We rent small assembly cells to workshops by the month, and I want our own four-axis SCARA arm for them: table-mounted, for loading and unloading. About 800 a year. Renters are hard on arms. Beginners program them, run them into their limits at full speed, and then they ride in a van to the next customer. So a crash should cost us cheap parts, not castings or gears. The arm must also still know its position after a year unplugged in the store.

Reach is 600 mm. Most parts weigh 2 kg, the heaviest 6 kg, and their centre may sit 100 mm off the tool axis. With 2 kg I want 420°/s at the shoulder, 700°/s at the elbow, 1,100 mm/s up and down and 2,000°/s of tool rotation, repeating within ±0.02 mm. The shoulder has to swing at least 110° and the elbow 125° either way, the tool a full turn, and the tool end has to get from table level to 230 mm above it. Our guards allow 850 mm above the table, and 26 kg is the limit for loading the van. If power fails the load stays put, and someone at the arm must be able to free it. It has to pass ISO 10218-1. Workshops are dry; no washdown.

It has to fit what we own. Tables have four M8 holes on 150 x 160 mm, with 6 mm dowels in the two 150 mm sides, 45 mm off the middle, diagonally opposite. Grippers clamp on a 20 mm h7 spigot, 20 mm long, with a 14 mm bore. The cabinet has four 200 V servo drives, 24 V and 5 V, and ends in a size 10B power connector and a 12-pin M16 signal connector. Renters need two 4 mm and two 6 mm air lines and 16 signal wires near the tool. Aim for €3,000 of parts per arm and €70,000 of tooling. Processes and suppliers are up to you.

---

**1. What the loads ask.** The 6 kg part at 600 mm is 6 x 0.6² = 2.16 kg m² about the shoulder, and 6 x 0.325² = 0.63 kg m² about the elbow. If everything beyond the elbow (about 9.2 kg plus the part) hung at full reach, the shoulder bearing would see about 96 N m with the inner arm's weight. The real moment at rest is lower, but a part swung with the shaft down adds to it.

**2. Links of 275 and 325 mm.** The cables cross from shoulder to elbow in a half circle, so its radius is half the inner link. Swapping the lengths would raise the crown by 25 mm. The price is a longer lever on the elbow.

**3. Strain wave reducers at shoulder and elbow.** ±0.02 mm at 600 mm is 7 arcseconds. One arcminute of play in a planetary gearbox would already move the tool 0.17 mm. The strain wave units also bring their own crossed roller bearings.
- Shoulder: size 25, 80:1. With the circular spline as output the ratio is 81, so 6,000 rpm gives 444°/s; a 100:1 unit would give only 356. The 400 W motor offers 1.27 x 81 = 103 N m before losses, so the reducer's 63 N m rated and 137 peak govern. At 137 N m the 6 kg part alone reaches 420°/s in 0.12 s.
- Elbow: size 20, 50:1, with a 200 W motor: 706°/s, 24 N m rated and 56 peak. The part alone takes 0.14 s to full speed.

The shoulder's 110 mm ring would leave 2 mm of wall each side in a 114 mm arm, so it sinks into the top plate.

**4. Lift and rotation on one shaft.** A separate screw with a carriage would need its own 300 mm column on the outer arm. A ball screw spline puts both motions on the tool's 20 mm shaft, with one nut to lift and one to turn; a pure turn needs both nuts driven together. A 100 W motor drives the screw nut at 24:36 teeth. With a 20 mm lead this allows 1,333 mm/s, and 125 N rated against 65 N of weight. The lift belt carries about 42 N before losses at 375 N of thrust, against 280 allowed.

**5. Gearing the rotation.** A 6 kg part 100 mm off axis is 0.06 kg m². A 200 W motor on an 18:40 belt alone would peak near 4.3 N m and need about half a second to reach 2,000°/s. A 100 W motor with a 7:1 planetary gearbox ahead of that belt gives 12 N m, so 0.17 s. The belt then pulls 12 / 0.0318 = 377 N against 420 allowed, which is why it is 15 mm wide. At the motor's full 0.96 N m it could pull 469 before losses, so the drive's torque must be limited. The gearbox bearings, good for 600 N, carry both runs, so the belt's preload has to be worked out. The gearbox's arcminute shrinks to 0.45 at the shaft, or 0.013 mm at 100 mm.

Both small motors stand 81 and 130 mm from the elbow. Out at the shaft, their 1.6 kg would add up to 0.15 kg m² about the elbow.

**6. Holding the load without power.** A brake on the lift motor alone is not enough: the load would turn the spline nut and screw the shaft down. Both small motors therefore have 0.32 N m brakes. The lift needs 0.14 N m at its motor; the spline nut needs 0.21 N m, behind 15.6:1. A button on the arm opens both.

**7. Crash parts that can be replaced.** The shoulder stops at 127° on an M12 screw in a urethane sleeve, against stainless blocks. The elbow stops at 126° on M10 screws and urethane blocks. An M8 would shear at about 27 kN, less than the 29 that a 6 kg overrun at full speed may bring; an M10 shears at about 58 x 0.73 = 42. The heads are sunk 4 mm, since at 2 mm they would scrape the outer arm. The lift meets urethane rings; a dropped 6 kg brings about 20 J. Each collar there is backed by a snap ring.

**8. Cables over the top.** A loose hose would whip and rub at these speeds, and hollow joints would push both large motors off their axes and add belts. The two axes are always 275 mm apart, so a rigid stainless tube on two swivels can join them. The cables only twist: 250° at worst over 1.44 m, or 174° a metre, in cable made for 360. The bracket that holds the shoulder swivel costs some working area: with the shoulder past 80°, the outer arm would meet it from 130° at the elbow to the same side, so the elbow's stops stand short of that.

**9. Sand castings for the four large shapes.** Pedestal, bracket, inner arm and outer arm are A356. Milled from solid, the pedestal would start as a 14 kg block. Pressure die casting costs more tooling and cannot form the inner arm's closed box, which needs a sand core. That box, 69 mm deep with 5 mm walls, sees under 3 MPa between its bosses from the overhang, so stiffness sets its size. At 800 a year the tooling aim decides for sand.

**10. Positions kept, cells changed.** Each encoder has its own 2.4 Ah cell; at 0.1 mA that is about 2.7 years. A second battery socket keeps the positions during a change. Notches on the links let a straight blade find zero again.

**Making**
- Sand cast, then milled: pedestal, bracket, inner arm, outer arm.
- Milled from 6061-T6: foot plate, top plate, end covers, lids, nut housing.
- Turned: elbow motor flange, swivels and caps, stop collars, brass earth collar, acetal cable guides.
- Sawn from toothed bar and bored: both nut pulleys.
- Laser cut, some bent: panels, motor plates, legs, cable brackets, stop blocks.
- Moulded in PC-ABS: the arm's cover and the nut cover. Their shapes repay a mould at this volume.
- Bent over a mandrel: the cable tube.
- Bought: motors, reducers, screw spline, belts, connectors, buffers.

**Assembly**
1. Screw the pedestal to the foot plate; fit encoder board and cells through its rear window.
2. Lower in the top plate with shoulder motor and reducer; bolt on the inner arm through its open top.
3. Build the outer arm on the bench. Run the shaft through both nuts before tightening the upper housing, so that the shaft aligns them.
4. Draw each small motor back in its slots to tension its belt: the rotation motor before the upper housing goes on, the lift motor once that housing is tight.
5. Bolt the outer arm on from below, then centre the elbow swivel.
6. Thread the harness through cover, tube and bracket; fit the bracket, then the rear panel.

For service, the rear panel draws back 80 mm on its leads. A port under each lid gives access to grease the reducer and free its motor shaft.

**Check against the brief**

The battery and the shorted windings called for below belong in the cabinet, so the model that follows does not have them. Both hold up its release.
- Reach 600 mm: met.
- 6 kg: lifting and holding suffice on paper, 65 N against 125 and 0.14 N m against 0.32. The gripper's weight comes on top and has to be asked for. Swung at 420°/s with its centre 100 mm off axis, the part twists the tool axis with 6 x 7.33² x 0.6 x 0.1 = 19 N m against 12, so the controller must slow it. The reducer bearings' moment rating is to be confirmed, and the arm to be tested.
- Speeds: the motors allow 444°/s, 706°/s, 1,333 mm/s and 2,314°/s; to be tested with 2 kg. Greased reducers of size 25 are usually listed for 5,600 rpm at most, which is 415°/s, so the shoulder's 420 needs the supplier's consent. Shoulder and elbow at full speed together would ask about 28 N m of the tool axis for a part 100 mm off it, so there too the controller must slow them.
- Swing: met, ±125° at both joints. Tool: met, ±360°.
- Tool height: met, from 38 mm below table level to 262 above. Over a table, the controller must bar the lowest part.
- ±0.02 mm: to be tested. Fully lowered, the shaft hangs 369 mm free and bends about 1.4 mm per 100 N sideways, so heavy parts should travel raised.
- Height: met, 754 mm of 850 with the shaft up.
- Mass: the pieces add up to about 23 kg; to be weighed, inside 26.
- Van: not shown. Shoulder and elbow have no brakes, so the arm can swing; a transport lock has to be added.
- Table, gripper and the cabinet's connectors: met, with M8 holes on 150 x 160 mm, dowels 45 mm off the middle and 22 mm of free 20 h7 spigot. The cabinet itself must change, as below.
- Air and signals: met, four lines and 18 wires.
- Load held without power: met on paper. Freeing it at the arm: missed in a power cut, since the button needs the cabinet's 24 V. With 24 V on it works, and the load must be supported by hand. A small battery in the cabinet must feed the button in a power cut, with 2 x 6 = 12 W for the brakes. While it is pressed, both small motors' windings must stay shorted, so that the load sinks instead of dropping; how fast has to be measured. Both change the rental firm's own cabinet, so they have to be worked out and agreed with it.
- Crashes: to be tested. The elbow is the weak spot: a 6 kg overrun at full speed may reach 29 kN, and its M10 screws shear at about 42. The blow lands some 7 mm above their seat, so the bending has to be worked out too, as for the shoulder's M12. The controller must slow the elbow for heavy parts, and whether the casting round the screws stands the blow has to be tested. In a stop the motors' rotors also push on through the reducers, which has to be measured. Between the elbow's stops and the cast bracket lie 4°, in which the urethane gives 6 of its 10 mm; whether a crash stays within them has to be tested too. The upper nut's housing may also yield in a full drop of 6 kg, so it must be thickened or its buffer given more stroke.
- A year unplugged: met on paper, 2.7 years.
- ISO 10218-1: to be assessed with the cabinet; the missed release counts there too.
- Cost: not costed; quotes are needed against the €3,000 of parts and €70,000 of tooling. Sand castings, small motors and plain sheet parts serve it.

design.py (build123d, millimetres) builds the pieces and their assembly, and ends with product, the parts list, where each made piece names the folder of its shop programs. Its other words: bodies: what moves as one, the first standing still; joins: how the copies of a body hold; joints: a tree, each at 0 in the pose drawn; stops: copies that meet at the end of a range; loops: pins that close a linkage; couples: gears, screws, belts and cables; cables: drawn only; order: each copy with the way it comes from, and how far; show: about six seconds of the product at work; stands: false if it is held, hung or bolted down; mounted: what a wall, door or bench holds; in_place: wound, tied or threaded where it sits; yearly: how many are made in a year; spec: the ratings, loads, sizes and flows of such a product; drives: what moves each axis; tools: tool points with their payload; unit: two parts of one bought reducer or screw. Part 1 of 4:

FILE: design.py
"""Four-axis SCARA robot, 600 mm reach, 6 kg."""

import math
from functools import cache

from build123d import *


# ---- Skeleton: heights above the table. The inner arm points along +y, the outer arm along -x.
L1, L2 = 275, 325  # shoulder to elbow, elbow to shaft
Z_PEDESTAL, Z_TOP_PLATE, Z_DECK = 15, 237, 252
Z_INNER, Z_OUTER, Z_SHAFT = 254, 331, 238
J1_POSE, J2_POSE = -90, 90  # from the stretched-out pose, in which both arms point along -x
J1_RANGE, J2_RANGE, J4_RANGE = 125, 125, 360
KEEP_OUT = {"J1": 80, "J2": 130}  # past both to the same side the outer arm would meet the bracket; the elbow's stops stand short of that

# ---- Threads and screws. Cap screws are class 12.9; every screw, set screw and swivel thread is set with thread locker,
# except the screws of the cover, the user panel and the nut cover: the locker cracks their PC-ABS. These have a nylon patch and go in dry,
# M4 to 0.45 N m and M3 to 0.2 N m above the patch's drag
PITCH = {2.5: 0.45, 3: 0.5, 4: 0.7, 5: 0.8, 6: 1, 8: 1.25, 10: 1.5, 12: 1.75}
CLEAR = {2.5: 2.9, 3: 3.4, 4: 4.5, 5: 5.5, 6: 6.6, 8: 9}
TAP_DRILL = {2.5: 2.05, 3: 2.5, 4: 3.3, 5: 4.2, 6: 5, 8: 6.8, 10: 8.5, 12: 10.2}
CAP_HEAD = {2.5: (4.5, 2), 3: (5.5, 2.5), 4: (7, 3), 5: (8.5, 4), 6: (10, 5), 8: (13, 6), 10: (16, 8), 12: (18, 10)}  # ISO 4762: head, key
COUNTERBORE = {2.5: (5, 3), 3: (6, 3.5), 4: (8, 4.5), 5: (10, 6), 6: (12, 6.5), 8: (16, 8.5)}  # diameter, depth
SINK = 2.24  # ISO 10642 head, in thread diameters
LEAD_IN = 0.5  # chamfer at the mouth of each seat
DOWEL_D, DOWEL_L, DOWEL_DEPTH = 4, 12, 7
DOWEL_TIGHT = 3.98  # reamed in the piece that keeps the dowel
DOWEL_EDGE = 0.3
DOWEL_SLOT = dict(length=5, width=4.03, depth=6)  # it points at the other dowel or the spigot, so that its dowel only clocks the piece
CLINCH, CLINCH_SHANK = {3: (4.2, 6.3, 1.5), 4: (5.4, 7.9, 2)}, 0.9  # self-clinching nuts: hole, body, height
STOCK, DRAFT = 2, 1.5  # on castings
PRINT = 25  # length of a core print


def ring(d, count, start=0):
    """Points on a bolt circle."""
    return [(d / 2 * math.cos(a), d / 2 * math.sin(a)) for a in (math.radians(start + 360 * k / count) for k in range(count))]


def grid(dx, dy, x=0, y=0):
    """The four corners of a rectangle about x, y."""
    return [(x + i * dx / 2, y + j * dy / 2) for i, j in ((-1, -1), (1, -1), (1, 1), (-1, 1))]


def tan(degrees):
    return math.tan(math.radians(degrees))


# ---- Strain wave units, hat type with crossed roller bearing; heights from the flexspline's flange face
J1_GEAR = dict(size=25, ratio=80, od=110, flange=3.3, ring=22, spline_od=85, spline=24, top=34, flex=63.5, outer_pcd=102, inner_pcd=77, m=4, seals=(90, 66))
J2_GEAR = dict(size=20, ratio=50, od=90, flange=3, ring=18.5, spline_od=70, spline=20, top=28.5, flex=50.8, outer_pcd=84, inner_pcd=62, m=3, seals=(74, 53))
GEAR_OUTER_SCREWS, GEAR_INNER_SCREWS = 12, 16
SEAL_CORD, SEAL_GROOVE, MOTOR_SEAL = 1.5, (2, 1.15), 53
MOTOR_WALL = 15  # between a motor's flange and its reducer
GEAR_FLOOR = 15  # under the heads of the output screws
GEAR_THREAD, MOTOR_THREAD = 9.5, 9.5
WAVE_WEB, WAVE_WASHER = 3, (18, 5.5, 2)
KEY = dict(w=5, length=16, start=11, in_shaft=3, in_hub=2.3)  # DIN 6885 A; it starts above the motor's flange
PORT = dict(m=10, pitch=1, length=8, collar=(14, 3), key=5, ring=(10.2, 13.5, 1), spot=(16, 1))  # DIN 908 plug on a DIN 7603 ring

# ---- Servo motors: shaft along +z from the flange face
MOTOR_60 = dict(side=60, corner=80, flange=8, pilot=(50, 3), pcd=70, m=5, shaft=14, brake=0, encoder=25, drum=34, notch=5)
MOTOR_40 = dict(side=40, corner=54, flange=6, pilot=(30, 2.5), pcd=46, m=4, shaft=8, brake=27, encoder=23, drum=20, notch=4)
J1_MOTOR = dict(MOTOR_60, length=90, out=30)
J2_MOTOR = dict(MOTOR_60, length=72, out=30)
J3_MOTOR = dict(MOTOR_40, length=45, out=25)  # the load would screw the shaft down through either nut, so J3 and J4 have brakes built in
J4_MOTOR = dict(J3_MOTOR, flange=0)  # sold on its planetary gearbox, whose bearings take the belt's pull
GEARBOX = dict(MOTOR_40, side=42, corner=56, length=38, ratio=7, shaft=12, shoulder=(16, 5), out=23, drum=28, end_thread=10)
GEARBOX_KEY = dict(w=4, length=14, start=7, in_shaft=2.5, in_hub=1.8)  # DIN 6885 A
PLUG = (10, 11, 12)  # out from the motor's side, across, along
FLAT = 0.5  # on the 8 mm shafts

# ---- Foot plate
FOOT_X, FOOT_W, FOOT_CORNER = (-76, 110), 180, 8
TABLE_HOLES = grid(150, 160, 11)  # for four M8 table bolts
TABLE_DOWELS, TABLE_DOWEL_D = [(-34, 80), (56, -80)], 6
FOOT_DOWELS = [(95, -30), (95, 30)]

# ---- Harness plate: it stands on the foot plate and faces the pedestal's window. Places on it are y and the height above the table
HARNESS_PLATE, HARNESS_PLATE_X = dict(t=3, w=86, top=204, foot=26), 45
HARNESS_PLATE_SCREWS, FOOT_THREAD = [(HARNESS_PLATE_X - 18, y) for y in (-30, 30)], 10.5
PLUG_WINDOW, PLUG_WINDOW_Z = (60, 34), 121  # fingers reach the J1 motor's plugs through it
BASE_TIE_AT = (-4, 36)
ENCODER_BOARD, ENCODER_BOARD_Z = (50, 81), 75
BOARD_T, BOARD_EDGE, BOARD_STANDOFF = 1.6, 4, 6
ENCODER_BOARD_HOLES = grid(ENCODER_BOARD[0] - 2 * BOARD_EDGE, ENCODER_BOARD[1] - 2 * BOARD_EDGE)
HOLDER, HOLDER_Z, HOLDER_EARS = (59, 66, 12), 172, 74  # four AA cells
CELL, CELL_STEP = (14.3, 50.3), 16
HARNESS_PLATE_TAPPED = [(y, ENCODER_BOARD_Z - x) for x, y in ENCODER_BOARD_HOLES] + [(s * HOLDER_EARS / 2, HOLDER_Z) for s in (-1, 1)]

# ---- Pedestal
PED_FRONT, PED_REAR, PED_HALF, PED_R, PED_CORNER = -74, 100, 66, 80, 3
PED_H = Z_TOP_PLATE - Z_PEDESTAL
PED_WALL, PED_REAR_WALL, PED_FLANGE = 6, 11, 8
POSTS, POST_R, POST_H = [(-55.5, -42), (90, -56), (90, 56), (-55.5, 42)], 9.5, 26
POST_THREAD = {"foot": 16, "top": 14}
PED_FLOOR_X, PED_FLOOR_HALF = (-44, 78), 45  # opening over the foot plate
WINDOW_HALF, WINDOW_Z = 42, (21, 191)  # behind the rear panel
DUCT_HALF, DUCT_Z, DUCT_R = 20, (213, 241), 7  # the harness's way into the bracket, above the table
DUCT_FRONT = 66  # it runs so far forward through the top flange and under the top plate
SPIGOT_D, SPIGOT_PLAY = 118, 0.06
TOP_DOWEL = (95, 31)
PANEL_SCREWS = [(s * 48, z) for s in (-1, 1) for z in (30, 116, 202)]  # y, height above the table
PANEL_THREAD = 7.5
SILL_EARTHS, EARTH_POCKET = [(-7, 30.5), (7, 30.5)], dict(half=25, z=25, depth=5, r=5)  # bare, in the sill behind the rear panel
SITE_EARTH = (59, 55)  # for the installation's earth, beside the rear panel

# ---- Top plate, which is also the J1 motor's flange
TOP_T = Z_DECK - Z_TOP_PLATE
WELL_DEPTH = 26  # the reducer's outer ring and its screw heads lie in it
Z_J1_GEAR = Z_DECK - WELL_DEPTH
Z_J1_MOTOR = Z_J1_GEAR - MOTOR_WALL
SPIGOT_SEAT = Z_TOP_PLATE - Z_J1_MOTOR + 1  # the pedestal is bored past the spigot's end, so that no cast wall or post stands in its way
# A blade of their width, laid in the marks of both links, finds an axis's zero within a motor turn; the encoder gives the rest
ZERO_MARK = (2, 4, 2)  # width, length, depth
STOP_BLOCK, STOP_BLOCK_X, STOP_BLOCK_PITCH, STOP_BLOCK_THREAD = (29, 14, 4), 62, 17, 7.5
J1_STOP_R, J1_STOP_M, J1_BUFFER_D = 109, 12, 34  # the sleeve on this screw under the inner arm meets a stop block at 127 degrees

# ---- Bracket: x from the shoulder axis, heights above the table
BRACKET_TOP, BRACKET_REAR, BRACKET_KNEE, BRACKET_SLOPE = 453, 146, 42, 35
BRACKET_BENDS = (75, 50)
BRACKET_DEPTH, BRACKET_OUTER, BRACKET_INNER, BRACKET_EDGE, BRACKET_WALL = 45, 52, 28, 4, 4
BRACKET_NOSE, BRACKET_NOSE_LEAN, BRACKET_NOSE_EDGE = -28, 13, 3
SHOE_HALF, SHOE_REAR, SHOE_KNEE, SHOE_HEEL, SHOE_BOTTOM, SHOE_WALL = 35, 149, 230, 131, 209, 5
EAR_HALF, EAR_T = 49, 8
BRACKET_SCREWS, BRACKET_THREAD = grid(84, 14, 0, 223), 9.5  # y, height
BRACKET_DOWELS = [(-31, 223), (31, 223)]  # they put the swivel on the shoulder axis
SWIVEL_BOSS = 9
# A hand hole beside each bend of the harness's way, in the bracket's back: z points out of each lid's milled seat
HAND_HOLE, BRACKET_LID, BRACKET_LID_SCREWS = (48, 28, 7), (70, 42, 2), grid(61, 33)
LID_SEAT, LID_BOSS, LID_THREAD = (72, 1), (9, 11), 7  # seat: length, depth; boss: diameter, depth
LID_SEATS = [Pos(BRACKET_KNEE, 0, BRACKET_TOP) * Rot(Y=BRACKET_SLOPE) * Pos(52, 0, -LID_SEAT[1]), Pos(BRACKET_REAR - LID_SEAT[1], 0, 292) * Rot(Y=90)]

# ---- Swivels and conduit
SWIVEL_HEX, SWIVEL_HEX_H, SWIVEL_NECK, SWIVEL_H = 41, 11, 39, 18
SWIVEL_THREAD, SWIVEL_PITCH, SWIVEL_STUB, SWIVEL_RELIEF, SWIVEL_BORE = 36, 1.5, 9, (33.8, 2.5), 31
BUSH = dict(bore=32, od=36, length=14, flange=40, t=2)
CAP_D, CAP_H, CAP_CHAMFER, CAP_SOCKET, CAP_BORE = 42, 18, 3, 15, 28
CAP_SPIGOT, CAP_SPIGOT_L, CAP_EDGE = 31.94, 15, 0.3
CAP_SET_SCREWS, CAP_SET_Z = (10, 100), 10
LOCK_NUT_H, ELBOW_HEX_TURN = 5, 30
CAP_FLOAT = 0.8  # of the shoulder's cap in its bush, along the arch: the rigid conduit never strains its swivels
ELBOW_STUB, ELBOW_SPIGOT_L = 30.46, 37
GUIDE = dict(bore=27.5, shank=31.1, length=5, flange=34, t=3, lip=3)  # a plastic bell mouth keeps the harness off the metal under each swivel
EARTH_COLLAR = dict(bore=30.5, d=52, h=13, m=4, screw_r=20.5, screw_z=7.5, seat=8)  # bonds the conduit and keeps it down
GUIDE_SEAT = (SWIVEL_BORE, GUIDE["length"] + 0.5)  # in the earth collar's underside
EARTH_COLLAR_Z = -ELBOW_SPIGOT_L - GUIDE_SEAT[1]
COLLAR_SCREW_R, COLLAR_EARTH_ANGLE, COLLAR_CLIP_ANGLE, COLLAR_THREAD = 21.5, 95, 180, 7.5  # the earth lead's terminal and clip, from the collar's slit
CLIP = dict(bore=2.5, t=0.8, w=6, offset=5.5)  # P-clip for the earth lead
TUBE_D, TUBE_WALL, TUBE_BEND, TUBE_CROWN, TUBE_PLAY = 30, 1, L1 / 2, 691, 0.4
TUBE_SEAT = SWIVEL_H + BUSH["t"] + CAP_H - CAP_SOCKET  # above a swivel's seat

# ---- Rear panel, in its own plane: x is the robot's y, y the height above the table
PANEL_T, REAR_PANEL_W, REAR_PANEL_Z = 2, 108, (24, 208)
POWER_AT, POWER_CUTOUT, POWER_HOLES = (10, 110), (35, 66), (32, 83)  # heavy-duty connector, size 10B
SIGNAL_AT, SIGNAL_THREAD = (-28, 194), 16
AIR = {4: (10, 12), 6: (12, 14)}  # tube: thread, hexagon
REAR_AIR = {4: [(-29, 170), (-29, 148)], 6: [(-29, 126), (-29, 104)]}
REAR_DSUBS = [(-18, 53), (18, 53)]
DSUB_CUTOUT, DSUB_PITCH = (22, 12), 25  # IEC 60807 D-sub, shell size E, mounted from the front
EARTH_AT = (36, 70)  # its terminal stays clear of the window's cast edge
PLUG_BRACKET, PLUG_BRACKET_AT = dict(t=2, w=50, foot=20, tongue=35, row=25, step=12, holes=24, screws=12), (5, 158)  # behind the panel
MOTOR_SOCKET = dict(body=(10, 8), tail=7, mouth=10, plug=7)  # wire to wire, six ways at 3 mm pitch; a plug passes the swivels' bores
TIE_BRACKET = dict(t=3, w=26, foot=23, tongue=46, bundle=30, slots=14, slot=(3, 6), holes=12)
BEND_K = 0.38  # every bend's inner radius is the sheet's thickness
BUNDLE_D = 24
TIE_X = TIE_BRACKET["t"] + BUNDLE_D / 2  # the harness and the bracket's screws, from its back

# ---- Inner arm: heights from its underside
ARM_H, ARM_HALF, ARM_CROWN, ARM_END, ARM_EDGE = 69, 57, 1.5, 61, 3
ARM_WALL, ARM_CORE_R, ARM_BOSS_R, ARM_HATCH = 5, 14, 52.5, 92
ARM_RIBS, ARM_RIB_W, ARM_RIB_H = [(J1_STOP_R, -1), (178, 1)], 26, 8  # two ring ribs: y, and the side that takes the stop screws
STOP_WALL = 18  # a rib's thickness on that side
ARM_DISH = 8  # the dishes thin the bosses inside the output screws
J1_SEAT = Z_J1_GEAR + J1_GEAR["top"] - Z_INNER
J2_STOPS, J2_STOP_THREAD = [(-45, 180), (45, 180)], 17
J2_STOP_M, J2_STOP_SEAT = 10, (16.2, 4)  # each head stands in a close counterbore, which takes a part of the blow
END_COVER_T, END_SCREWS, END_THREAD = 5, grid(103, 57), 7.5
END_MARK = 1.5  # an end cover's zero mark faces the top plate's at the shoulder and the outer arm's at the elbow
LID, LID_DISC, LID_SCREWS = (104, 112, 4.5), (93, 1.5), grid(92, 100)
NOTCH, NOTCH_R, NOTCH_FLOOR = 16, 4.5, 2  # screw notches in the corners of lids and end covers

FLANGE_D, FLANGE_RECESS, FLANGE_PLAY = 108, 3.5, 0.06
FLANGE_H = MOTOR_WALL + FLANGE_RECESS
FLANGE_SCREWS, FLANGE_THREAD = ring(96, 4, 45) + ring(96, 2), 11.5

# ---- Outer arm: x from the elbow axis, heights from its underside
BODY_H, BODY_R, NOSE_R, BODY_DRAFT, BODY_RIM, BODY_FLOOR, BODY_CHAMFER = 59, 67, 47, 1, 4, 6, 1
PAD_END, PAD_HALF, PAD_H, PAD_CLEAR = -182, 42, 5, 117
J2_BUFFER, J2_BUFFER_X = (24, 10, 7), -94  # urethane, let into each flank of the pad and backed by a lug as deep: it meets a stop screw at 126 degrees
TROUGH_X, TROUGH_HALF = (-174, -68), 27
DECK_UNDER, DECK_TOP, DECK_R, DECK_FACED, DECK_HOLE, DECK_CORNER = 12, 22, 61, 59, 84, 8.5
Z_J2_MOTOR = Z_OUTER + DECK_UNDER
Z_J2_GEAR = Z_J2_MOTOR - MOTOR_WALL
J2_SEAT = Z_J2_GEAR - J2_GEAR["top"] - Z_INNER
J1_PORT, J2_PORT = J1_SEAT + GEAR_FLOOR - ARM_DISH - PORT["spot"][1], J2_SEAT - GEAR_FLOOR + ARM_DISH + PORT["spot"][1]  # spot faces in the inner arm
J2_RECESS = (94, J2_SEAT + 4.5)  # clears the outer ring and its screw heads
NUT_SEAT, NUT_SPOT = 15, 74
TOWER, TOWER_X = (33, 30), -269.5
TOWER_SCREWS = grid(19, 16, TOWER_X)
BOSS_D, BOSS_SPOT, BOSS_THREAD, RIB_T = 12, 18, 10.5, 5
COVER_SEAT, COVER_THREAD, COVER_BOSS = 53, 9, 11
RIM_BORE, RIM_BAND = 4.3, 10  # the rim's inside and the cover's seats are milled: inset, width
COVER_SCREWS = [(-280, -39), (31, -47), (31, 47), (-280, 39)]
TOOL_THREAD, TOOL_BOSSES = 8, grid(18, 77, -200)  # accessory holes underneath
TIE_POST, TIE_POST_X, TIE_POST_H = (12, 24), -195, 45  # stands between the belts' runs
EARTH_BOSS, EARTH_THREAD = (-234, 0), 9

# ---- Ball screw spline 20 x 20
SHAFT_D, SHAFT_BORE, SHAFT_L, LEAD = 20, 14, 492, 20
GROOVE_FROM, GROOVE_R, GROOVE_DEPTH = 82, 1.7, 0.8
GROOVE_TURNS = math.ceil((SHAFT_L - GROOVE_FROM) / LEAD)  # like the straight grooves they run out at the top, where the nuts go on
TOOL_FLAT, TOOL_CONE = (1, 18), (4, 10)  # flat: depth, length; seat for a cone-point screw: diameter, height
TRACKS, TRACK_DEPTH, TRACK_SPARE = 4, 0.4, 3  # the spline's straight grooves
NUT = dict(body=56, body_h=15, flange=72, flange_h=6, pcd=64, sleeve=43.5, pulley_pcd=33, race=48)
NUT_SCREWS, PULLEY_SCREWS = ring(NUT["pcd"], 6), ring(NUT["pulley_pcd"], 6)
SPLINE_FACE, SPLINE_TAIL = 13, (35, 35)  # from the flange's seat
SCREW_FACE, SCREW_TAIL = 21, (32, 20)
LIFT_BUFFER, BUFFER_STROKE = (21, 31, 15), 6  # urethane, on the tail of each nut: it takes the 20 J of a dropped load in that stroke
HOUSING_T, HOUSING_R, HOUSING_TAIL = 17, 36.5, (73, 32)
STOP_COLLAR = dict(bore=SHAFT_D, d=31, h=10, m=2.5, screw_r=12.4, screw_z=3.9, seat=2.7)  # the screw's head lies within its diameter
COLLAR_SLIT, TOOL_END = 1.5, 22
SHAFT_RING, RING_RECESS = dict(groove=19.2, od=23.2, t=1.2, slot=1.3), (23.6, 2.5)  # a snap ring backs each collar, whose recess keeps it shut
SHAFT_RING_Z = [TOOL_END + RING_RECESS[1], SHAFT_L - RING_RECESS[1]]  # the faces that the collars bear on
Z_SPLINE_NUT, Z_SCREW_NUT = Z_OUTER + NUT_SEAT, Z_OUTER + BODY_H + HOUSING_T
Z_BUFFERS = [Z_SPLINE_NUT - SPLINE_TAIL[1] - LIFT_BUFFER[2], Z_SCREW_NUT + SCREW_TAIL[1]]
LIFT_UP = Z_BUFFERS[0] - (Z_SHAFT + TOOL_END + STOP_COLLAR["h"])  # where the collars meet the buffers
LIFT_DOWN = Z_BUFFERS[1] + LIFT_BUFFER[2] - (Z_SHAFT + SHAFT_L - STOP_COLLAR["h"])
OVERTRAVEL = 2  # from the controller's limits to the buffers
TRACK_FROM = Z_SPLINE_NUT - NUT["body_h"] - Z_SHAFT - LIFT_UP - BUFFER_STROKE - TRACK_SPARE  # the tracks' ends stay short of the balls with the buffer fully pressed

# ---- Belts, 5GT: 28 N of working pull for each mm of width
BELT_PITCH, BELT_LAND, BELT_BACK = 5, 0.57, 1.3  # pitch line to land and to back
TOOTH = dict(r=1.44, height=1.93)
PULLEY_GROOVE = dict(r=1.46, depth=1.97, tip=0.5)  # round like the tooth, with rounded tips
LIFT_BELT = dict(width=10, teeth=108, large=36, small=24, h=51)  # 46 N at the lift's peak
ROLL_BELT = dict(width=15, teeth=127, large=40, small=18, h=34.5)  # 377 N at the roll's peak
PULLEY_HUB, PULLEY_FLANGE, PULLEY_SIDE = (18, 6), 1.25, 0.75
PULLEY_RECESS, PULLEY_BORE = 2, 22
SPLINE_PULLEY_H, SCREW_PULLEY_H = 17, 12


def pitch_r(belt, wheel):
    return belt[wheel] * BELT_PITCH / (2 * math.pi)


def centres(belt):
    """The distance between a belt's two axes."""
    step, c = pitch_r(belt, "large") - pitch_r(belt, "small"), 100
    for _ in range(20):
        a = math.asin(step / c)
        c = (BELT_PITCH * (belt["teeth"] - (belt["large"] + belt["small"]) / 2) - 2 * a * step) / (2 * math.cos(a))
    return round(c, 2)


J3_X, J4_X = -L2 + centres(LIFT_BELT), -L2 + centres(ROLL_BELT)

# ---- Motor plates
MOTOR_PLATE, PLATE_T, PLATE_CORNER, PLATE_SLOTS = (44, 86), 4, 4, grid(22, 72)
SLACKEN, TIGHTEN = 7, 2  # a plate slides toward the nose until its belt lifts over the pulley's flange, and back to tension it
PLATE_SCREWS = [(x - (SLACKEN - TIGHTEN) / 2, y) for x, y in PLATE_SLOTS]
J3_SEAT, J4_SEAT = BODY_H, 45
BOSSES = [([(x0 + x, y) for x, y in PLATE_SCREWS], height) for x0, height in ((J3_X, J3_SEAT), (J4_X, J4_SEAT))]
PAD_HOLES = BOSSES[0][0]  # more accessory holes

# ---- Cover: heights from its lower edge
COVER_H, COVER_WALL, COVER_DRAFT, COVER_INSET, COVER_STEP = 141, 3, 2, 5.8, 3.5
COVER_KNEE, COVER_SLOPE, COVER_KNEE_R, COVER_EDGE = -89, 19, 90, 6
SHOULDER_H, SHOULDER_KNEES, SHOULDER_SLOPES, SHOULDER_R = 116, (-77, -290), (13, 21), 200
FLUTE_R, FLUTE_DRAFT, COVER_HOLE = 5, dict(nose=3, elbow=1.5), 5
SHAFT_BOSS, SHAFT_BOSS_H, SHAFT_HOLE = 42, 86, 35.5
COVER_CORNER, SHOULDER_CORNER, FLUTE_CORNER = 1.5, 2, 1  # inside corners: between walls, behind the shoulder line, round each screw's seat
TOP_WINDOW, TOP_WINDOW_FRONT = 60, -52
USER_WINDOW, USER_X = (80, 48), -188  # along the slope, across
USER_PANEL, USER_SCREWS = (102, 64), grid(91, 54)
USER_AIR = {4: [(-20, -11.5), (-20, 11.5)], 6: [(-4, -11.5), (-4, 11.5)]}
USER_DSUBS, BUTTON_AT, BUTTON_THREAD = [(22, -12), (22, 12)], (-33, 12), 7
USER_PLANE = Plane((USER_X, 0, COVER_H + (USER_X - COVER_KNEE) * tan(COVER_SLOPE)), x_dir=(1, 0, tan(COVER_SLOPE)), z_dir=(-tan(COVER_SLOPE), 0, 1))

# ---- Swivel plate and its legs
SWIVEL_PLATE_T, SWIVEL_PLATE_R, SWIVEL_PLATE_FRONT, ROOF_GAP = 3, 40, -55, 1.5
Z_SWIVEL_PLATE = Z_OUTER + COVER_SEAT + COVER_H - COVER_WALL - ROOF_GAP  # its top
LAMP_AT, LAMP_THREAD, LAMP_D = (-39, 0), 16, 20
LEG_T, LEG_BEND, LEG_W, LEG_Y, LEG_TOE, LEG_HEAD = 3, 3, 36, 42, 55, 27
LEG_H = Z_SWIVEL_PLATE - SWIVEL_PLATE_T - Z_OUTER - DECK_TOP
LEG_FOOT_SCREWS, LEG_HEAD_SCREWS = grid(18, 100), grid(18, 63)
LEG_FOOT_HOLE = 5.5  # the stand floats on its M4 screws until its swivel is centred
BRAKE_BOARD, BRAKE_BOARD_H = (36, 48), 116
BRAKE_BOARD_HOLES = grid(BRAKE_BOARD[0] - 2 * BOARD_EDGE, BRAKE_BOARD[1] - 2 * BOARD_EDGE)
LEG_EARTH_AT, LEG_CLIP_AT = (-11, 125), (13.5, 125 - CLIP["offset"])
WEAR_STRIP = (22, 36, 0.5)  # on each motor that the harness passes

# ---- Nut cover: x from the shaft toward the elbow, depths below the outer arm
NUT_COVER_WALL, NUT_COVER_DRAFT = 2.5, 3
NUT_COVER_TIERS = [(33, 93, 6), (30.5, 90.5, 12)]  # radius, tail, depth
NUT_COVER_KEEL, NUT_COVER_BOSS, NUT_COVER_HOLE = (24.5, 55, 80, 20), (22.5, 32), 32.5  # keel: radius, ramp from, to, depth
NUT_COVER_SCREWS, NUT_COVER_POCKET, NUT_COVER_THREAD = [(0, -32), (80, -19), (80, 19), (0, 32)], 3.5, 7
NUT_COVER_EAR = 4.5
NUT_COVER_CORNER, NUT_COVER_POST = 1.2, (1.5, 1)  # inside corners; the wall round a screw's pocket and its root radius

UP = (Align.CENTER, Align.CENTER, Align.MIN)
DOWN = (Align.CENTER, Align.CENTER, Align.MAX)


# ======== Features that several pieces share

def facing(point, normal):
    """A place on a face, with z out of the face."""
    return Plane(point, z_dir=normal).location


def above(points, z):
    return [Pos(x, y, z) for x, y in points]


def below(points, z):
    return [Pos(x, y, z) * Rot(180, 0, 0) for x, y in points]


def turned(*outline):
    """A solid of revolution about z from (diameter, z) points."""
    with BuildPart() as solid:
        with BuildSketch(Plane.XZ):
            Polygon(*[(d / 2, z) for d, z in outline], align=None)
        revolve(axis=Axis.Z)
    return solid.part


def sleeve(bore, d, z0, z1):
    return turned((bore, z0), (d, z0), (d, z1), (bore, z1))


def groove_d(bore):
    """The mean diameter of an O-ring's groove."""
    return bore - 0.1 + SEAL_GROOVE[0]


def seal_groove(bore, z0, z1):
    return sleeve(groove_d(bore) - SEAL_GROOVE[0], groove_d(bore) + SEAL_GROOVE[0], z0, z1)


def drill_depth(m, thread):
    return thread + 3 * PITCH[m]


def point_height(d):
    return d / 2 / tan(70)


def tapped(m, thread):
    """A blind tapped hole with its deeper core hole."""
    core, deep = TAP_DRILL[m], drill_depth(m, thread)
    return turned((0, 0), (m, 0), (m, -thread), (core, -thread), (core, -deep), (0, -deep - point_height(core)))


def plain(d, depth):
    return turned((0, 0), (d, 0), (d, -depth), (0, -depth))


def seat(d, depth):
    """A bore with a lead-in."""
    return turned((0, 0), (d + 2 * LEAD_IN, 0), (d, -LEAD_IN), (d, -depth), (0, -depth))


def dowel_hole(d=DOWEL_D):
    core, deep = DOWEL_D - 0.2, DOWEL_DEPTH + 1
    return turned((0, 0), (DOWEL_D + 2 * DOWEL_EDGE, 0), (d, -DOWEL_EDGE), (d, -DOWEL_DEPTH), (core, -DOWEL_DEPTH), (core, -deep), (0, -deep - point_height(core)))


def dowel_slot_outline(edge=0):
    with BuildSketch() as outline:
        SlotOverall(DOWEL_SLOT["length"] + 2 * edge, DOWEL_SLOT["width"] + 2 * edge)
    return outline.sketch


def dowel_slot():
    """Along x, with a lead-in."""
    with BuildPart() as slot:
        extrude(dowel_slot_outline(DOWEL_EDGE), -DOWEL_EDGE, taper=45)
        extrude(dowel_slot_outline(), -DOWEL_SLOT["depth"])
    return slot.part


def slot_under(point, locator):
    """A slot's place in a face that looks down, with x toward what locates the piece."""
    return Plane((*point, 0), x_dir=Vector(*locator) - Vector(*point), z_dir=(0, 0, -1)).location


def counterbored(m, through):
    d, depth = COUNTERBORE[m]
    return turned((0, 0), (d, 0), (d, -depth), (CLEAR[m], -depth), (CLEAR[m], -through), (0, -through))


def countersunk(m, through):
    return turned((0, 0), (SINK * m, 0), (CLEAR[m], (CLEAR[m] - SINK * m) / 2), (CLEAR[m], -through), (0, -through))


def zero_mark(length=ZERO_MARK[1], depth=ZERO_MARK[2]):
    """A notch in an edge that runs along x."""
    with BuildPart() as notch:
        with BuildSketch():
            SlotOverall(2 * length, ZERO_MARK[0], rotation=90)
        extrude(amount=-depth)
    return notch.part


def sink(cutter, places):
    """Takes a hole out of the piece in hand at each place."""
    add([place * cutter for place in places], mode=Mode.SUBTRACT)


def drafted(outline, half, radius=0, plane=Plane.XZ):
    """An outline in a casting's parting plane, drawn out to both sides with draft."""
    with BuildPart() as block:
        with BuildSketch(plane):
            Polygon(*outline, align=None)
        extrude(amount=half, both=True, taper=DRAFT)
        if radius:
            fillet([e for e in block.edges() if abs((e @ 0 - e @ 1).dot(plane.z_dir)) > half / 2], radius)
    return block.part


def box_outline(u, v):
    return [(u[0], v[0]), (u[1], v[0]), (u[1], v[1]), (u[0], v[1])]


def round_print(d, z0, z1):
    """A round core print along z, whose far end is a flat cone."""
    return turned((0, z0), (d, z0), (d, z1), (0, z1 + math.copysign(d / 20, z1 - z0)))


# ======== Base

def foot_outline():
    with BuildSketch() as outline:
        Polygon(*box_outline(FOOT_X, (-FOOT_W / 2, FOOT_W / 2)), align=None)
        chamfer(outline.vertices(), FOOT_CORNER)
    return outline.sketch


def make_foot_plate():
    with BuildPart() as foot:
        extrude(foot_outline(), Z_PEDESTAL)
        chamfer(foot.edges().group_by(Axis.Z)[-1], LEAD_IN)
        sink(seat(CLEAR[8], Z_PEDESTAL), above(TABLE_HOLES, Z_PEDESTAL))
        sink(seat(TABLE_DOWEL_D, Z_PEDESTAL), above(TABLE_DOWELS, Z_PEDESTAL))
        sink(counterbored(8, Z_PEDESTAL), below(POSTS, 0))
        sink(dowel_hole(DOWEL_TIGHT), above(FOOT_DOWELS, Z_PEDESTAL))
        sink(tapped(5, FOOT_THREAD), above(HARNESS_PLATE_SCREWS, Z_PEDESTAL))
    return foot.part


def pedestal_outline(inset=0, rear=PED_REAR, lean=0, corner=PED_CORNER):
    """Flat front, round front corners, flat sides. Front and rear lean away from the parting at y = 0."""
    front, half, r = PED_FRONT + inset, PED_HALF - inset, PED_R - inset
    nose = (front, math.sqrt(r**2 - front**2))
    side = (-math.sqrt(r**2 - half**2), half)
    with BuildSketch() as outline:
        with BuildLine():
            Line((front - nose[1] * tan(lean), 0), nose)
            RadiusArc(nose, side, r)
            Polyline(side, (rear - corner, half), (rear, half - corner), (rear + half * tan(lean), 0))
            mirror(about=Plane.XZ)
        make_face()
    return outline.sketch


@cache
def pedestal_casting():
    """The raw outside, the core's room and the core prints. Parted at y = 0."""
    reach, ends = PED_R + 40, STOCK + PED_HALF * tan(DRAFT)
    with BuildPart() as outside:
        extrude(Pos(Z=-10) * pedestal_outline(rear=PED_REAR + STOCK, lean=1.1, corner=PED_CORNER + STOCK), PED_H + 20, dir=(0, 0, 1))
        add(drafted(box_outline((-reach, reach), (-ends, PED_H + ends)), PED_HALF + 1), mode=Mode.INTERSECT)
    with BuildPart() as room:
        for start, posts in ((PED_FLANGE, POSTS), (POST_H, [])):  # the screw posts stand on both flanges and stop short of the middle
            with BuildPart() as storey:
                with BuildSketch(Plane.XY.offset(start)) as section:
                    add(pedestal_outline(PED_WALL, PED_REAR - PED_REAR_WALL, corner=6))
                    if posts:
                        with Locations(*posts):
                            Circle(POST_R, mode=Mode.SUBTRACT)
                    fillet(section.vertices(), 4)
                extrude(amount=PED_H - 2 * start)
                if posts:
                    fillet(storey.edges().group_by(Axis.Z)[0] + storey.edges().group_by(Axis.Z)[-1], 3)
    with BuildPart() as prints:
        add(drafted(box_outline(PED_FLOOR_X, (-PRINT, PED_FLANGE + 5)), PED_FLOOR_HALF))
        add(round_print(SPIGOT_D - 3 * STOCK, PED_H - PED_FLANGE - 5, PED_H + PRINT))
        add(drafted(box_outline((PED_REAR - PED_REAR_WALL - 5, PED_REAR + PRINT), WINDOW_Z), WINDOW_HALF))
    return outside.part, room.part, prints.part


def duct_outline():
    """The harness's way through the pedestal's top flange and rear wall, from above."""
    with BuildSketch() as notch:
        Polygon(*box_outline((DUCT_FRONT, PED_REAR + 3 * DUCT_R), (-DUCT_HALF, DUCT_HALF)), align=None)
        fillet(notch.vertices(), DUCT_R)
    return notch.sketch


def earth_pocket_outline():
    """In the rear panel's plane; it is open to the window."""
    half, z = EARTH_POCKET["half"], EARTH_POCKET["z"]
    with BuildSketch() as pocket:
        Polygon(*box_outline((-half, half), (z, z + half)), align=None)
        fillet(pocket.vertices(), EARTH_POCKET["r"])
    return pocket.sketch


REAR_PLANE = Plane((PED_REAR, 0, 0), x_dir=(0, 1, 0), z_dir=(1, 0, 0))
PEDESTAL_SLOT, TOP_PLATE_SLOT = slot_under(FOOT_DOWELS[1], FOOT_DOWELS[0]), slot_under(TOP_DOWEL, (0, 0))
BRACKET_SLOT = REAR_PLANE.location * slot_under(BRACKET_DOWELS[1], BRACKET_DOWELS[0])


def make_pedestal():
    outside, room, prints = pedestal_casting()
    rear = Pos(Z=-Z_PEDESTAL) * REAR_PLANE.location
    with BuildPart() as pedestal:
        add(outside)
        add(room, mode=Mode.SUBTRACT)
        add(prints, mode=Mode.SUBTRACT)
        split(bisect_by=Plane.XY)
        split(bisect_by=Plane.XY.offset(PED_H), keep=Keep.BOTTOM)
        split(bisect_by=REAR_PLANE, keep=Keep.BOTTOM)
        sink(seat(SPIGOT_D, SPIGOT_SEAT), [Pos(Z=PED_H)])
        extrude(Pos(Z=PED_H) * duct_outline(), PED_H - WINDOW_Z[1] + 1, dir=(0, 0, -1), mode=Mode.SUBTRACT)
        extrude(rear * earth_pocket_outline(), EARTH_POCKET["depth"], dir=(-1, 0, 0), mode=Mode.SUBTRACT)
        sink(plain(4, PED_REAR_WALL + 3), [rear * p for p in above(SILL_EARTHS, 0)])  # tapped through
        sink(tapped(8, POST_THREAD["foot"]), below(POSTS, 0))
        sink(tapped(6, POST_THREAD["top"]), above(POSTS, PED_H))
        sink(dowel_hole(), below(FOOT_DOWELS[:1], 0))
        sink(dowel_slot(), [PEDESTAL_SLOT])
        sink(dowel_hole(DOWEL_TIGHT), above([TOP_DOWEL], PED_H))
        sink(tapped(4, PANEL_THREAD), [rear * p for p in above([*PANEL_SCREWS, SITE_EARTH], 0)])
        sink(tapped(5, BRACKET_THREAD), [rear * p for p in above(BRACKET_SCREWS, 0)])
        sink(dowel_hole(DOWEL_TIGHT), [rear * p for p in above(BRACKET_DOWELS, 0)])
    return pedestal.part


STOP_BLOCK_SCREWS = [(s * STOP_BLOCK_PITCH / 2, 0) for s in (-1, 1)]
STOP_BLOCK_HOLES = [facing((STOP_BLOCK_X + x, s * PED_HALF, TOP_T / 2), (0, s, 0)) for s in (-1, 1) for x, _ in STOP_BLOCK_SCREWS]


def make_top_plate():
    floor, bottom, spigot = Z_J1_GEAR - Z_TOP_PLATE, Z_J1_MOTOR - Z_TOP_PLATE, SPIGOT_D - SPIGOT_PLAY
    with BuildPart() as plate:
        extrude(pedestal_outline(), TOP_T, dir=(0, 0, 1))
        chamfer(plate.edges().group_by(Axis.Z)[-1], LEAD_IN)
        add(turned((0, 0), (spigot, 0), (spigot, bottom + 1), (spigot - 2, bottom), (0, bottom)))
        extrude(duct_outline(), DUCT_Z[1] - Z_TOP_PLATE, dir=(0, 0, 1), mode=Mode.SUBTRACT)
        sink(seat(J1_GEAR["od"], WELL_DEPTH), [Pos(Z=TOP_T)])
        sink(seat(J1_MOTOR["pilot"][0], MOTOR_WALL), below([(0, 0)], bottom))
        add(seal_groove(MOTOR_SEAL, bottom, bottom + SEAL_GROOVE[1]), mode=Mode.SUBTRACT)
        sink(tapped(4, GEAR_THREAD), above(ring(J1_GEAR["outer_pcd"], GEAR_OUTER_SCREWS), floor))
        sink(tapped(5, MOTOR_THREAD), below(ring(J1_MOTOR["pcd"], 4, 45), bottom))
        sink(counterbored(6, TOP_T), above(POSTS, TOP_T))
        sink(dowel_slot(), [TOP_PLATE_SLOT])
        sink(tapped(4, STOP_BLOCK_THREAD), STOP_BLOCK_HOLES)
        sink(zero_mark(), above([(0, -PED_HALF), (0, PED_HALF)], TOP_T))
    return plate.part


def stop_block_blank():
    with BuildSketch() as blank:
        RectangleRounded(*STOP_BLOCK[:2], 1)
    return blank.sketch


def make_stop_block():
    with BuildPart() as block:
        extrude(stop_block_blank(), STOP_BLOCK[2])
        sink(countersunk(4, STOP_BLOCK[2]), above(STOP_BLOCK_SCREWS, STOP_BLOCK[2]))
    return block.part


def bracket_path(inset=0):
    """Corners (x, z) of the line that runs inset below the bracket's back."""
    half = math.radians(BRACKET_SLOPE / 2)
    knee = (BRACKET_KNEE - inset * math.tan(half), BRACKET_TOP - inset)
    rear = BRACKET_REAR - inset
    return [(rear, Z_DECK - 10), (rear, knee[1] - (rear - knee[0]) * tan(BRACKET_SLOPE)), knee, (BRACKET_NOSE - 10, knee[1])]


def bracket_limb(wall):
    """The bracket's trapezoid section, swept up and over to the shoulder axis."""
    side = wall / math.cos(math.atan((BRACKET_OUTER - BRACKET_INNER) / 2 / BRACKET_DEPTH))
    half = lambda depth: (BRACKET_OUTER + (BRACKET_INNER - BRACKET_OUTER) * depth / BRACKET_DEPTH) / 2 - side
    back, belly = wall, BRACKET_DEPTH - wall
    edge = [(BRACKET_REAR - back - half(back) * tan(1.1), half(back)), (BRACKET_REAR - belly + half(belly) * tan(1.1), half(belly))]
    with BuildPart() as limb:
        with BuildLine(Plane.XZ) as path:
            FilletPolyline(*bracket_path(), radius=BRACKET_BENDS)
        with BuildSketch(Plane.XY.offset(bracket_path()[0][1])) as section:
            Polygon((BRACKET_REAR - back, 0), *edge, (BRACKET_REAR - belly, 0), *[(x, -y) for x, y in edge[::-1]], align=None)
            fillet([v for v in section.vertices() if abs(v.Y) > 1], BRACKET_EDGE if not wall else 3)
        sweep(path=path.wire())
        for s in (-1, 1):  # the nose leans forward at the top, with draft to both sides
            split(bisect_by=Plane((BRACKET_NOSE + wall, 0, BRACKET_TOP), z_dir=(1, s * tan(DRAFT), tan(BRACKET_NOSE_LEAN))))
        if not wall:
            split(bisect_by=Plane.XZ)
            fillet([e for e in limb.faces().sort_by(Axis.X)[0].edges() if abs(e.center().Y) > 1], BRACKET_NOSE_EDGE)
            mirror(about=Plane.XZ)
    return limb.part


LID_BOSSES = [face * place for face in LID_SEATS for place in above(BRACKET_LID_SCREWS, 0)]


@cache
def bracket_casting():
    """The raw outside, the core's room and the core prints, in the robot's coordinates. Parted at y = 0."""
    face, front = PED_REAR - STOCK - EAR_HALF * tan(DRAFT), BRACKET_REAR - BRACKET_DEPTH - 0.5
    shoe = [(front, SHOE_BOTTOM), (SHOE_HEEL, SHOE_BOTTOM), (SHOE_REAR, SHOE_KNEE), (SHOE_REAR, Z_DECK), (front, Z_DECK)]
    hollow = [(PED_REAR + EAR_T, DUCT_Z[0]), (SHOE_HEEL - 2, DUCT_Z[0]), (SHOE_REAR - SHOE_WALL, SHOE_KNEE + 2), (SHOE_REAR - SHOE_WALL, Z_DECK - SHOE_WALL), (PED_REAR + EAR_T, Z_DECK - SHOE_WALL)]
    with BuildPart() as outside:
        add(bracket_limb(0))
        add(drafted(shoe, SHOE_HALF))
        add(drafted(box_outline((face, 2 * PED_REAR + EAR_T - face), (SHOE_BOTTOM + 0.5, Z_TOP_PLATE - 0.5)), EAR_HALF))
        add(drafted(box_outline((-24.5, 24.5), (BRACKET_TOP - 3, BRACKET_TOP + STOCK)), 21.5))  # pad for the swivel
        for seat_face in LID_SEATS:
            pad = [(seat_face * Pos(x, 0, z)).position for x, z in box_outline((-BRACKET_LID[0] / 2, BRACKET_LID[0] / 2), (-1, LID_SEAT[1] + STOCK))]
            add(drafted([(p.X, p.Z) for p in pad], BRACKET_LID[1] / 2))
    with BuildPart() as room:
        add(bracket_limb(BRACKET_WALL))
        with Locations((BRACKET_NOSE, 0, BRACKET_TOP)):
            Box(2 * (25 - BRACKET_NOSE), BRACKET_OUTER, 2 * SWIVEL_BOSS, mode=Mode.SUBTRACT)
        sink(plain(*LID_BOSS), LID_BOSSES)
        add(drafted(hollow, SHOE_HALF - SHOE_WALL - 1, 3))
    with BuildPart() as prints:
        add(round_print(SWIVEL_THREAD - 3 * STOCK, BRACKET_TOP - SWIVEL_BOSS - 4, BRACKET_TOP + PRINT))
        add(drafted(box_outline((PED_REAR - PRINT, PED_REAR + EAR_T + 6), (DUCT_Z[0] + 0.5, DUCT_Z[1] + 3)), DUCT_HALF))
    return outside.part, room.part, prints.part


def hand_hole():
    with BuildSketch() as hole:
        RectangleRounded(*HAND_HOLE)
    return hole.sketch


def make_bracket():
    outside, room, prints = bracket_casting()
    rear = REAR_PLANE.location
    with BuildPart() as bracket:
        add(outside)
        add(room, mode=Mode.SUBTRACT)
        add(prints, mode=Mode.SUBTRACT)
        split(bisect_by=Plane.XY.offset(BRACKET_TOP), keep=Keep.BOTTOM)
        with Locations((PED_REAR, 0, Z_DECK)):  # mounting face
            Box(20, 3 * EAR_HALF, 2 * (Z_DECK - SHOE_BOTTOM), align=(Align.MAX, Align.CENTER, Align.MAX), mode=Mode.SUBTRACT)
        sink(seat(SWIVEL_THREAD, SWIVEL_BOSS + 2), [Pos(Z=BRACKET_TOP)])  # tapped through
        sink(plain(CLEAR[5], EAR_T + 1), [rear * p for p in above(BRACKET_SCREWS, EAR_T)])
        sink(plain(COUNTERBORE[5][0], 4), [rear * p for p in above(BRACKET_SCREWS, EAR_T + 4)])  # spot faces
        sink(dowel_hole(), [rear * p for p in below(BRACKET_DOWELS[:1], 0)])
        sink(dowel_slot(), [BRACKET_SLOT])
        for face in LID_SEATS:
            with Locations(face):
                Box(LID_SEAT[0], 2 * BRACKET_OUTER, LID_SEAT[1] + 2 * STOCK, align=UP, mode=Mode.SUBTRACT)
            extrude(face * hand_hole(), -LID_BOSS[1] - 1, mode=Mode.SUBTRACT)
        sink(tapped(3, LID_THREAD), LID_BOSSES)
    return bracket.part


def bracket_lid_blank():
    with BuildSketch() as blank:
        RectangleRounded(*BRACKET_LID[:2], PLATE_CORNER)
        with Locations(*BRACKET_LID_SCREWS):
            Circle(CLEAR[3] / 2, mode=Mode.SUBTRACT)
    return blank.sketch


def make_bracket_lid():
    with BuildPart() as lid:
        extrude(bracket_lid_blank(), BRACKET_LID[2])
    return lid.part


def dsub_cutout(points):
    with BuildSketch() as cutout:
        with Locations(*points):
            RectangleRounded(*DSUB_CUTOUT, 2)
            SlotCenterToCenter(DSUB_PITCH, CLEAR[3])
    return cutout.sketch


POWER_SCREWS = grid(*POWER_HOLES, *POWER_AT)
PLUG_BRACKET_SCREWS = [(PLUG_BRACKET_AT[0] + s * PLUG_BRACKET["holes"] / 2, PLUG_BRACKET_AT[1] + PLUG_BRACKET["screws"]) for s in (-1, 1)]


def rear_panel_blank():
    with BuildSketch() as blank:
        Polygon(*box_outline((-REAR_PANEL_W / 2, REAR_PANEL_W / 2), REAR_PANEL_Z), align=None)
        fillet(blank.vertices(), PLATE_CORNER)
        with Locations(*PANEL_SCREWS, *PLUG_BRACKET_SCREWS):
            Circle(CLEAR[4] / 2, mode=Mode.SUBTRACT)
        with Locations(POWER_AT):
            RectangleRounded(*POWER_CUTOUT, 2, mode=Mode.SUBTRACT)
        with Locations(SIGNAL_AT):
            Circle(SIGNAL_THREAD / 2 + 0.2, mode=Mode.SUBTRACT)
        for tube, points in REAR_AIR.items():
            with Locations(*points):
                Circle(AIR[tube][0] / 2 + 0.2, mode=Mode.SUBTRACT)
        add(dsub_cutout(REAR_DSUBS), mode=Mode.SUBTRACT)
    return blank.sketch


def make_rear_panel():
    with BuildPart() as panel:
        extrude(rear_panel_blank(), PANEL_T)
        sink(plain(CLINCH[4][0], PANEL_T), above([*POWER_SCREWS, EARTH_AT], PANEL_T))
    return panel.part


def angle(t, w, foot, tongue):
    """An angle of sheet: its foot lies on z = 0, its tongue stands at x = 0."""
    with BuildPart() as sheet:
        with BuildSketch(Plane.XZ) as section:
            Polygon((0, 0), (foot, 0), (foot, t), (t, t), (t, tongue), (0, tongue), align=None)
            fillet(section.vertices().sort_by_distance((t, t, 0))[0], t)
            fillet(section.vertices().sort_by_distance((0, 0, 0))[0], 2 * t)
        extrude(amount=w / 2, both=True)
    return sheet.part


def tie_slots(y, height):
    """For a cable tie round a bundle that runs along y."""
    with BuildSketch() as slots:
        with Locations(*[(y, height + s * TIE_BRACKET["slots"] / 2) for s in (-1, 1)]):
            RectangleRounded(*TIE_BRACKET["slot"][::-1], 0.5)
    return slots.sketch


TIE_HOLES = [(TIE_X, s * TIE_BRACKET["holes"] / 2) for s in (-1, 1)]


def make_tie_bracket():
    t = TIE_BRACKET["t"]
    with BuildPart() as bracket:
        add(angle(t, TIE_BRACKET["w"], TIE_BRACKET["foot"], TIE_BRACKET["tongue"]))
        extrude(Plane.YZ * tie_slots(0, TIE_BRACKET["bundle"]), t, mode=Mode.SUBTRACT)
        sink(plain(CLEAR[5], t), above(TIE_HOLES, t))
    return bracket.part


# The harness plate's foot points forward, so its own y is the robot's -y
HARNESS_PLATE_HOLES = [(HARNESS_PLATE_X - x, -y) for x, y in HARNESS_PLATE_SCREWS]
HARNESS_PLATE_THREADS = [facing((0, -y, z - Z_PEDESTAL), (-1, 0, 0)) for y, z in HARNESS_PLATE_TAPPED]

def harness_plate_openings():
    with BuildSketch() as openings:
        add(tie_slots(-BASE_TIE_AT[0], BASE_TIE_AT[1] - Z_PEDESTAL))
        with Locations((0, PLUG_WINDOW_Z - Z_PEDESTAL), (0, ENCODER_BOARD_Z - Z_PEDESTAL)):
            RectangleRounded(*PLUG_WINDOW, PLATE_CORNER)
    return openings.sketch


def make_harness_plate():
    t = HARNESS_PLATE["t"]
    with BuildPart() as plate:
        add(angle(t, HARNESS_PLATE["w"], HARNESS_PLATE["foot"], HARNESS_PLATE["top"] - Z_PEDESTAL))
        extrude(Plane.YZ * harness_plate_openings(), t, mode=Mode.SUBTRACT)
        sink(plain(CLEAR[5], t), above(HARNESS_PLATE_HOLES, t))
        sink(plain(3, t), HARNESS_PLATE_THREADS)  # tapped
    return plate.part


SOCKET_ROW = [((k - 1.5) * PLUG_BRACKET["step"], PLUG_BRACKET["row"]) for k in range(4)]  # y, height
PLUG_BRACKET_NUTS = [(PLUG_BRACKET["screws"], s * PLUG_BRACKET["holes"] / 2) for s in (-1, 1)]


def socket_cutouts():
    with BuildSketch() as cutouts:
        with Locations(*SOCKET_ROW):
            RectangleRounded(*[side + 0.3 for side in MOTOR_SOCKET["body"][::-1]], 0.4)
    return cutouts.sketch


def make_plug_bracket():
    t = PLUG_BRACKET["t"]
    with BuildPart() as bracket:
        add(angle(t, PLUG_BRACKET["w"], PLUG_BRACKET["foot"], PLUG_BRACKET["tongue"]))
        extrude(Plane.YZ * socket_cutouts(), t, mode=Mode.SUBTRACT)
        sink(plain(CLINCH[4][0], t), above(PLUG_BRACKET_NUTS, t))
    return bracket.part


def board(size, holes):
    with BuildPart() as bare:
        with BuildSketch():
            Rectangle(*size)
            with Locations(*holes):
                Circle(1.6, mode=Mode.SUBTRACT)
        extrude(amount=BOARD_T)
    return bare.part


def make_encoder_board():
    return board(ENCODER_BOARD, ENCODER_BOARD_HOLES)


def make_brake_board():
    return board(BRAKE_BOARD, BRAKE_BOARD_HOLES)


# ======== Inner arm

def arm_section(half, height, radius):
    """Crowned sides, which lean away from the parting at half height."""
    with BuildSketch() as section:
        with BuildLine():
            for s in (-1, 1):
                TangentArc((half + ARM_CROWN, 0), (half, s * height / 2), tangent=(-tan(1.1), s))
                Line((half, s * height / 2), (0, s * height / 2))
            mirror(about=Plane.YZ)
        make_face()
        fillet([v for v in section.vertices() if abs(v.X) > 1 and abs(v.Y) > 1], radius)
    return section.sketch


def along_arm(section, y0, y1, radius=0):
    with BuildPart() as bar:
        extrude(Plane((0, y1, ARM_H / 2), x_dir=(1, 0, 0), z_dir=(0, -1, 0)) * section, y1 - y0, dir=(0, -1, 0))
        if radius:
            fillet(bar.edges().group_by(Axis.Y)[0] + bar.edges().group_by(Axis.Y)[-1], radius)
    return bar.part


def arm_boss():
    """Plan of a reducer's boss, which runs out into both side walls."""
    with BuildSketch() as plan:
        Circle(ARM_BOSS_R)
        Rectangle(2 * ARM_HALF, ARM_BOSS_R)
        fillet([v for v in plan.vertices() if abs(v.X) < ARM_BOSS_R], 10)
    return plan.sketch


@cache
def inner_arm_casting():
    """The raw outside, the core's room and the core prints. Parted at half height."""
    end, skin = ARM_END + STOCK + 1, STOCK - 0.5
    parting = Plane.XY.offset(ARM_H / 2)
    length = drafted(box_outline((-80, 80), (-end, L1 + end)), ARM_H, plane=parting)
    hollow = arm_section(ARM_HALF - ARM_WALL, ARM_H - 2 * ARM_WALL, ARM_CORE_R)
    with BuildPart() as outside:
        add(along_arm(arm_section(ARM_HALF, ARM_H + 2 * skin, ARM_EDGE), -end - 1, L1 + end + 1))
        add(length, mode=Mode.INTERSECT)
        d = J1_GEAR["spline_od"] - 2 * STOCK
        add(turned((0, -skin), (d, -skin), (d - 4, J1_SEAT - STOCK), (0, J1_SEAT - STOCK)), mode=Mode.SUBTRACT)
        d, floor = J2_RECESS[0] - 2 * STOCK, J2_RECESS[1] + STOCK
        sink(turned((0, floor), (d - 8, floor), (d - 2, floor + 3), (d, ARM_H + skin), (0, ARM_H + skin)), [Pos(Y=L1)])
    with BuildPart() as room:
        ribs = [y + s * ARM_RIB_W / 2 for y, _ in ARM_RIBS for s in (-1, 1)]
        bays = [-end - 6, *ribs, L1 + end + 6]
        for y0, y1 in zip(bays[::2], bays[1::2]):
            add(along_arm(hollow, y0, y1, 3))
        eye = arm_section(ARM_HALF - STOP_WALL - 2, ARM_H - ARM_WALL - ARM_RIB_H - STOP_WALL, ARM_CORE_R)
        for y, side in ARM_RIBS:
            add(Pos(Z=side * (ARM_WALL + ARM_RIB_H - STOP_WALL) / 2) * along_arm(eye, y - ARM_RIB_W / 2 - 1, y + ARM_RIB_W / 2 + 1))
        add(length, mode=Mode.INTERSECT)
        extrude(arm_boss(), J1_SEAT + GEAR_FLOOR + skin, mode=Mode.SUBTRACT)
        extrude(Pos(0, L1, ARM_H) * arm_boss(), J2_SEAT - GEAR_FLOOR - skin - ARM_H, mode=Mode.SUBTRACT)
        for gear, face in ((J1_GEAR, Pos(Z=J1_SEAT + GEAR_FLOOR)), (J2_GEAR, below([(0, L1)], J2_SEAT - GEAR_FLOOR)[0])):
            d = gear["inner_pcd"] - 12
            add(face * turned((0, -ARM_DISH), (d - 2 * ARM_DISH, -ARM_DISH), (d, STOCK), (0, STOCK)))
    with BuildPart() as prints:
        for span in ((-end - PRINT, -ARM_END), (L1 + ARM_END, L1 + end + PRINT)):
            add(drafted(box_outline((-40, 40), span), ARM_H / 2 - 2 * ARM_WALL, plane=parting))
    return outside.part, room.part, prints.part


PORTS = above([(0, 0)], J1_PORT) + below([(0, L1)], J2_PORT)


def make_inner_arm():
    outside, room, _ = inner_arm_casting()
    elbow = [(0, L1)]
    at_elbow = lambda points: [(x, y + L1) for x, y in points]
    with BuildPart() as arm:
        add(outside)
        add(room, mode=Mode.SUBTRACT)
        with Locations((0, L1 / 2, 0)):  # both faces and both ends are milled
            Box(3 * ARM_HALF, L1 + 2 * ARM_END, ARM_H, align=UP, mode=Mode.INTERSECT)
        sink(seat(J1_GEAR["spline_od"], J1_SEAT), below([(0, 0)], 0))
        sink(seat(ARM_HATCH, ARM_H - J1_SEAT - GEAR_FLOOR), [Pos(Z=ARM_H)])
        sink(plain(CLEAR[4], GEAR_FLOOR), below(ring(J1_GEAR["inner_pcd"], GEAR_INNER_SCREWS), J1_SEAT))
        sink(seat(J2_RECESS[0], ARM_H - J2_RECESS[1]), above(elbow, ARM_H))
        sink(seat(J2_GEAR["spline_od"], J2_RECESS[1] - J2_SEAT), above(elbow, J2_RECESS[1]))
        sink(seat(ARM_HATCH, J2_SEAT - GEAR_FLOOR), below(elbow, 0))
        sink(plain(CLEAR[3], GEAR_FLOOR), above(at_elbow(ring(J2_GEAR["inner_pcd"], GEAR_INNER_SCREWS)), J2_SEAT))
        sink(plain(3, 2 * ARM_WALL), above(LID_SCREWS, ARM_H) + below(at_elbow(LID_SCREWS), 0))  # tapped through
        sink(plain(*J2_STOP_SEAT), above(J2_STOPS, ARM_H))
        sink(tapped(J2_STOP_M, J2_STOP_THREAD), above(J2_STOPS, ARM_H - J2_STOP_SEAT[1]))
        sink(plain(J1_STOP_M, STOP_WALL + 1), below([(0, J1_STOP_R)], 0))  # tapped through
        # Through each port a reducer is greased and its wave generator's screw undone, so that the motor comes out with the arm in place
        sink(plain(*PORT["spot"]), [port * Pos(Z=PORT["spot"][1]) for port in PORTS])
        sink(plain(PORT["m"], GEAR_FLOOR), PORTS)  # tapped through
        for y, way in ((-ARM_END, -1), (L1 + ARM_END, 1)):
            sink(tapped(3, END_THREAD), [facing((x, y, ARM_H / 2 + z), (0, way, 0)) for x, z in END_SCREWS])
    return arm.part


def corner_notches(screws, radius=NOTCH_R):
    """Recesses round corner screws, open to both edges."""
    with BuildSketch() as notches:
        for x, y in screws:
            with Locations((x + math.copysign(NOTCH / 2 - radius, x), y + math.copysign(NOTCH / 2 - radius, y))):
                RectangleRounded(NOTCH, NOTCH, radius)
    return notches.sketch


def end_cover_outline():
    return arm_section(ARM_HALF, ARM_H, ARM_EDGE)


def make_end_cover():
    with BuildPart() as cover:
        extrude(end_cover_outline(), END_COVER_T, dir=(0, 0, 1))
        chamfer(cover.edges().group_by(Axis.Z)[-1], 1)
        extrude(Pos(Z=NOTCH_FLOOR) * corner_notches(END_SCREWS), END_COVER_T, mode=Mode.SUBTRACT)
        sink(plain(CLEAR[3], NOTCH_FLOOR), above(END_SCREWS, NOTCH_FLOOR))
        sink(zero_mark(END_MARK, END_COVER_T), [Pos(0, -ARM_H / 2, END_COVER_T)])
    return cover.part


def lid_outline():
    with BuildSketch() as outline:
        RectangleRounded(*LID[:2], 5)
    return outline.sketch


def make_lid():
    with BuildPart() as lid:
        extrude(lid_outline(), LID[2])
        chamfer(lid.edges().group_by(Axis.Z)[-1], LEAD_IN)
        top = LID[2] + LID_DISC[1]
        add(turned((0, 0), (LID_DISC[0], 0), (LID_DISC[0], top - LEAD_IN), (LID_DISC[0] - 2 * LEAD_IN, top), (0, top)))
        extrude(Pos(Z=NOTCH_FLOOR) * corner_notches(LID_SCREWS), LID[2], mode=Mode.SUBTRACT)
        sink(plain(CLEAR[3], NOTCH_FLOOR), above(LID_SCREWS, NOTCH_FLOOR))
    return lid.part
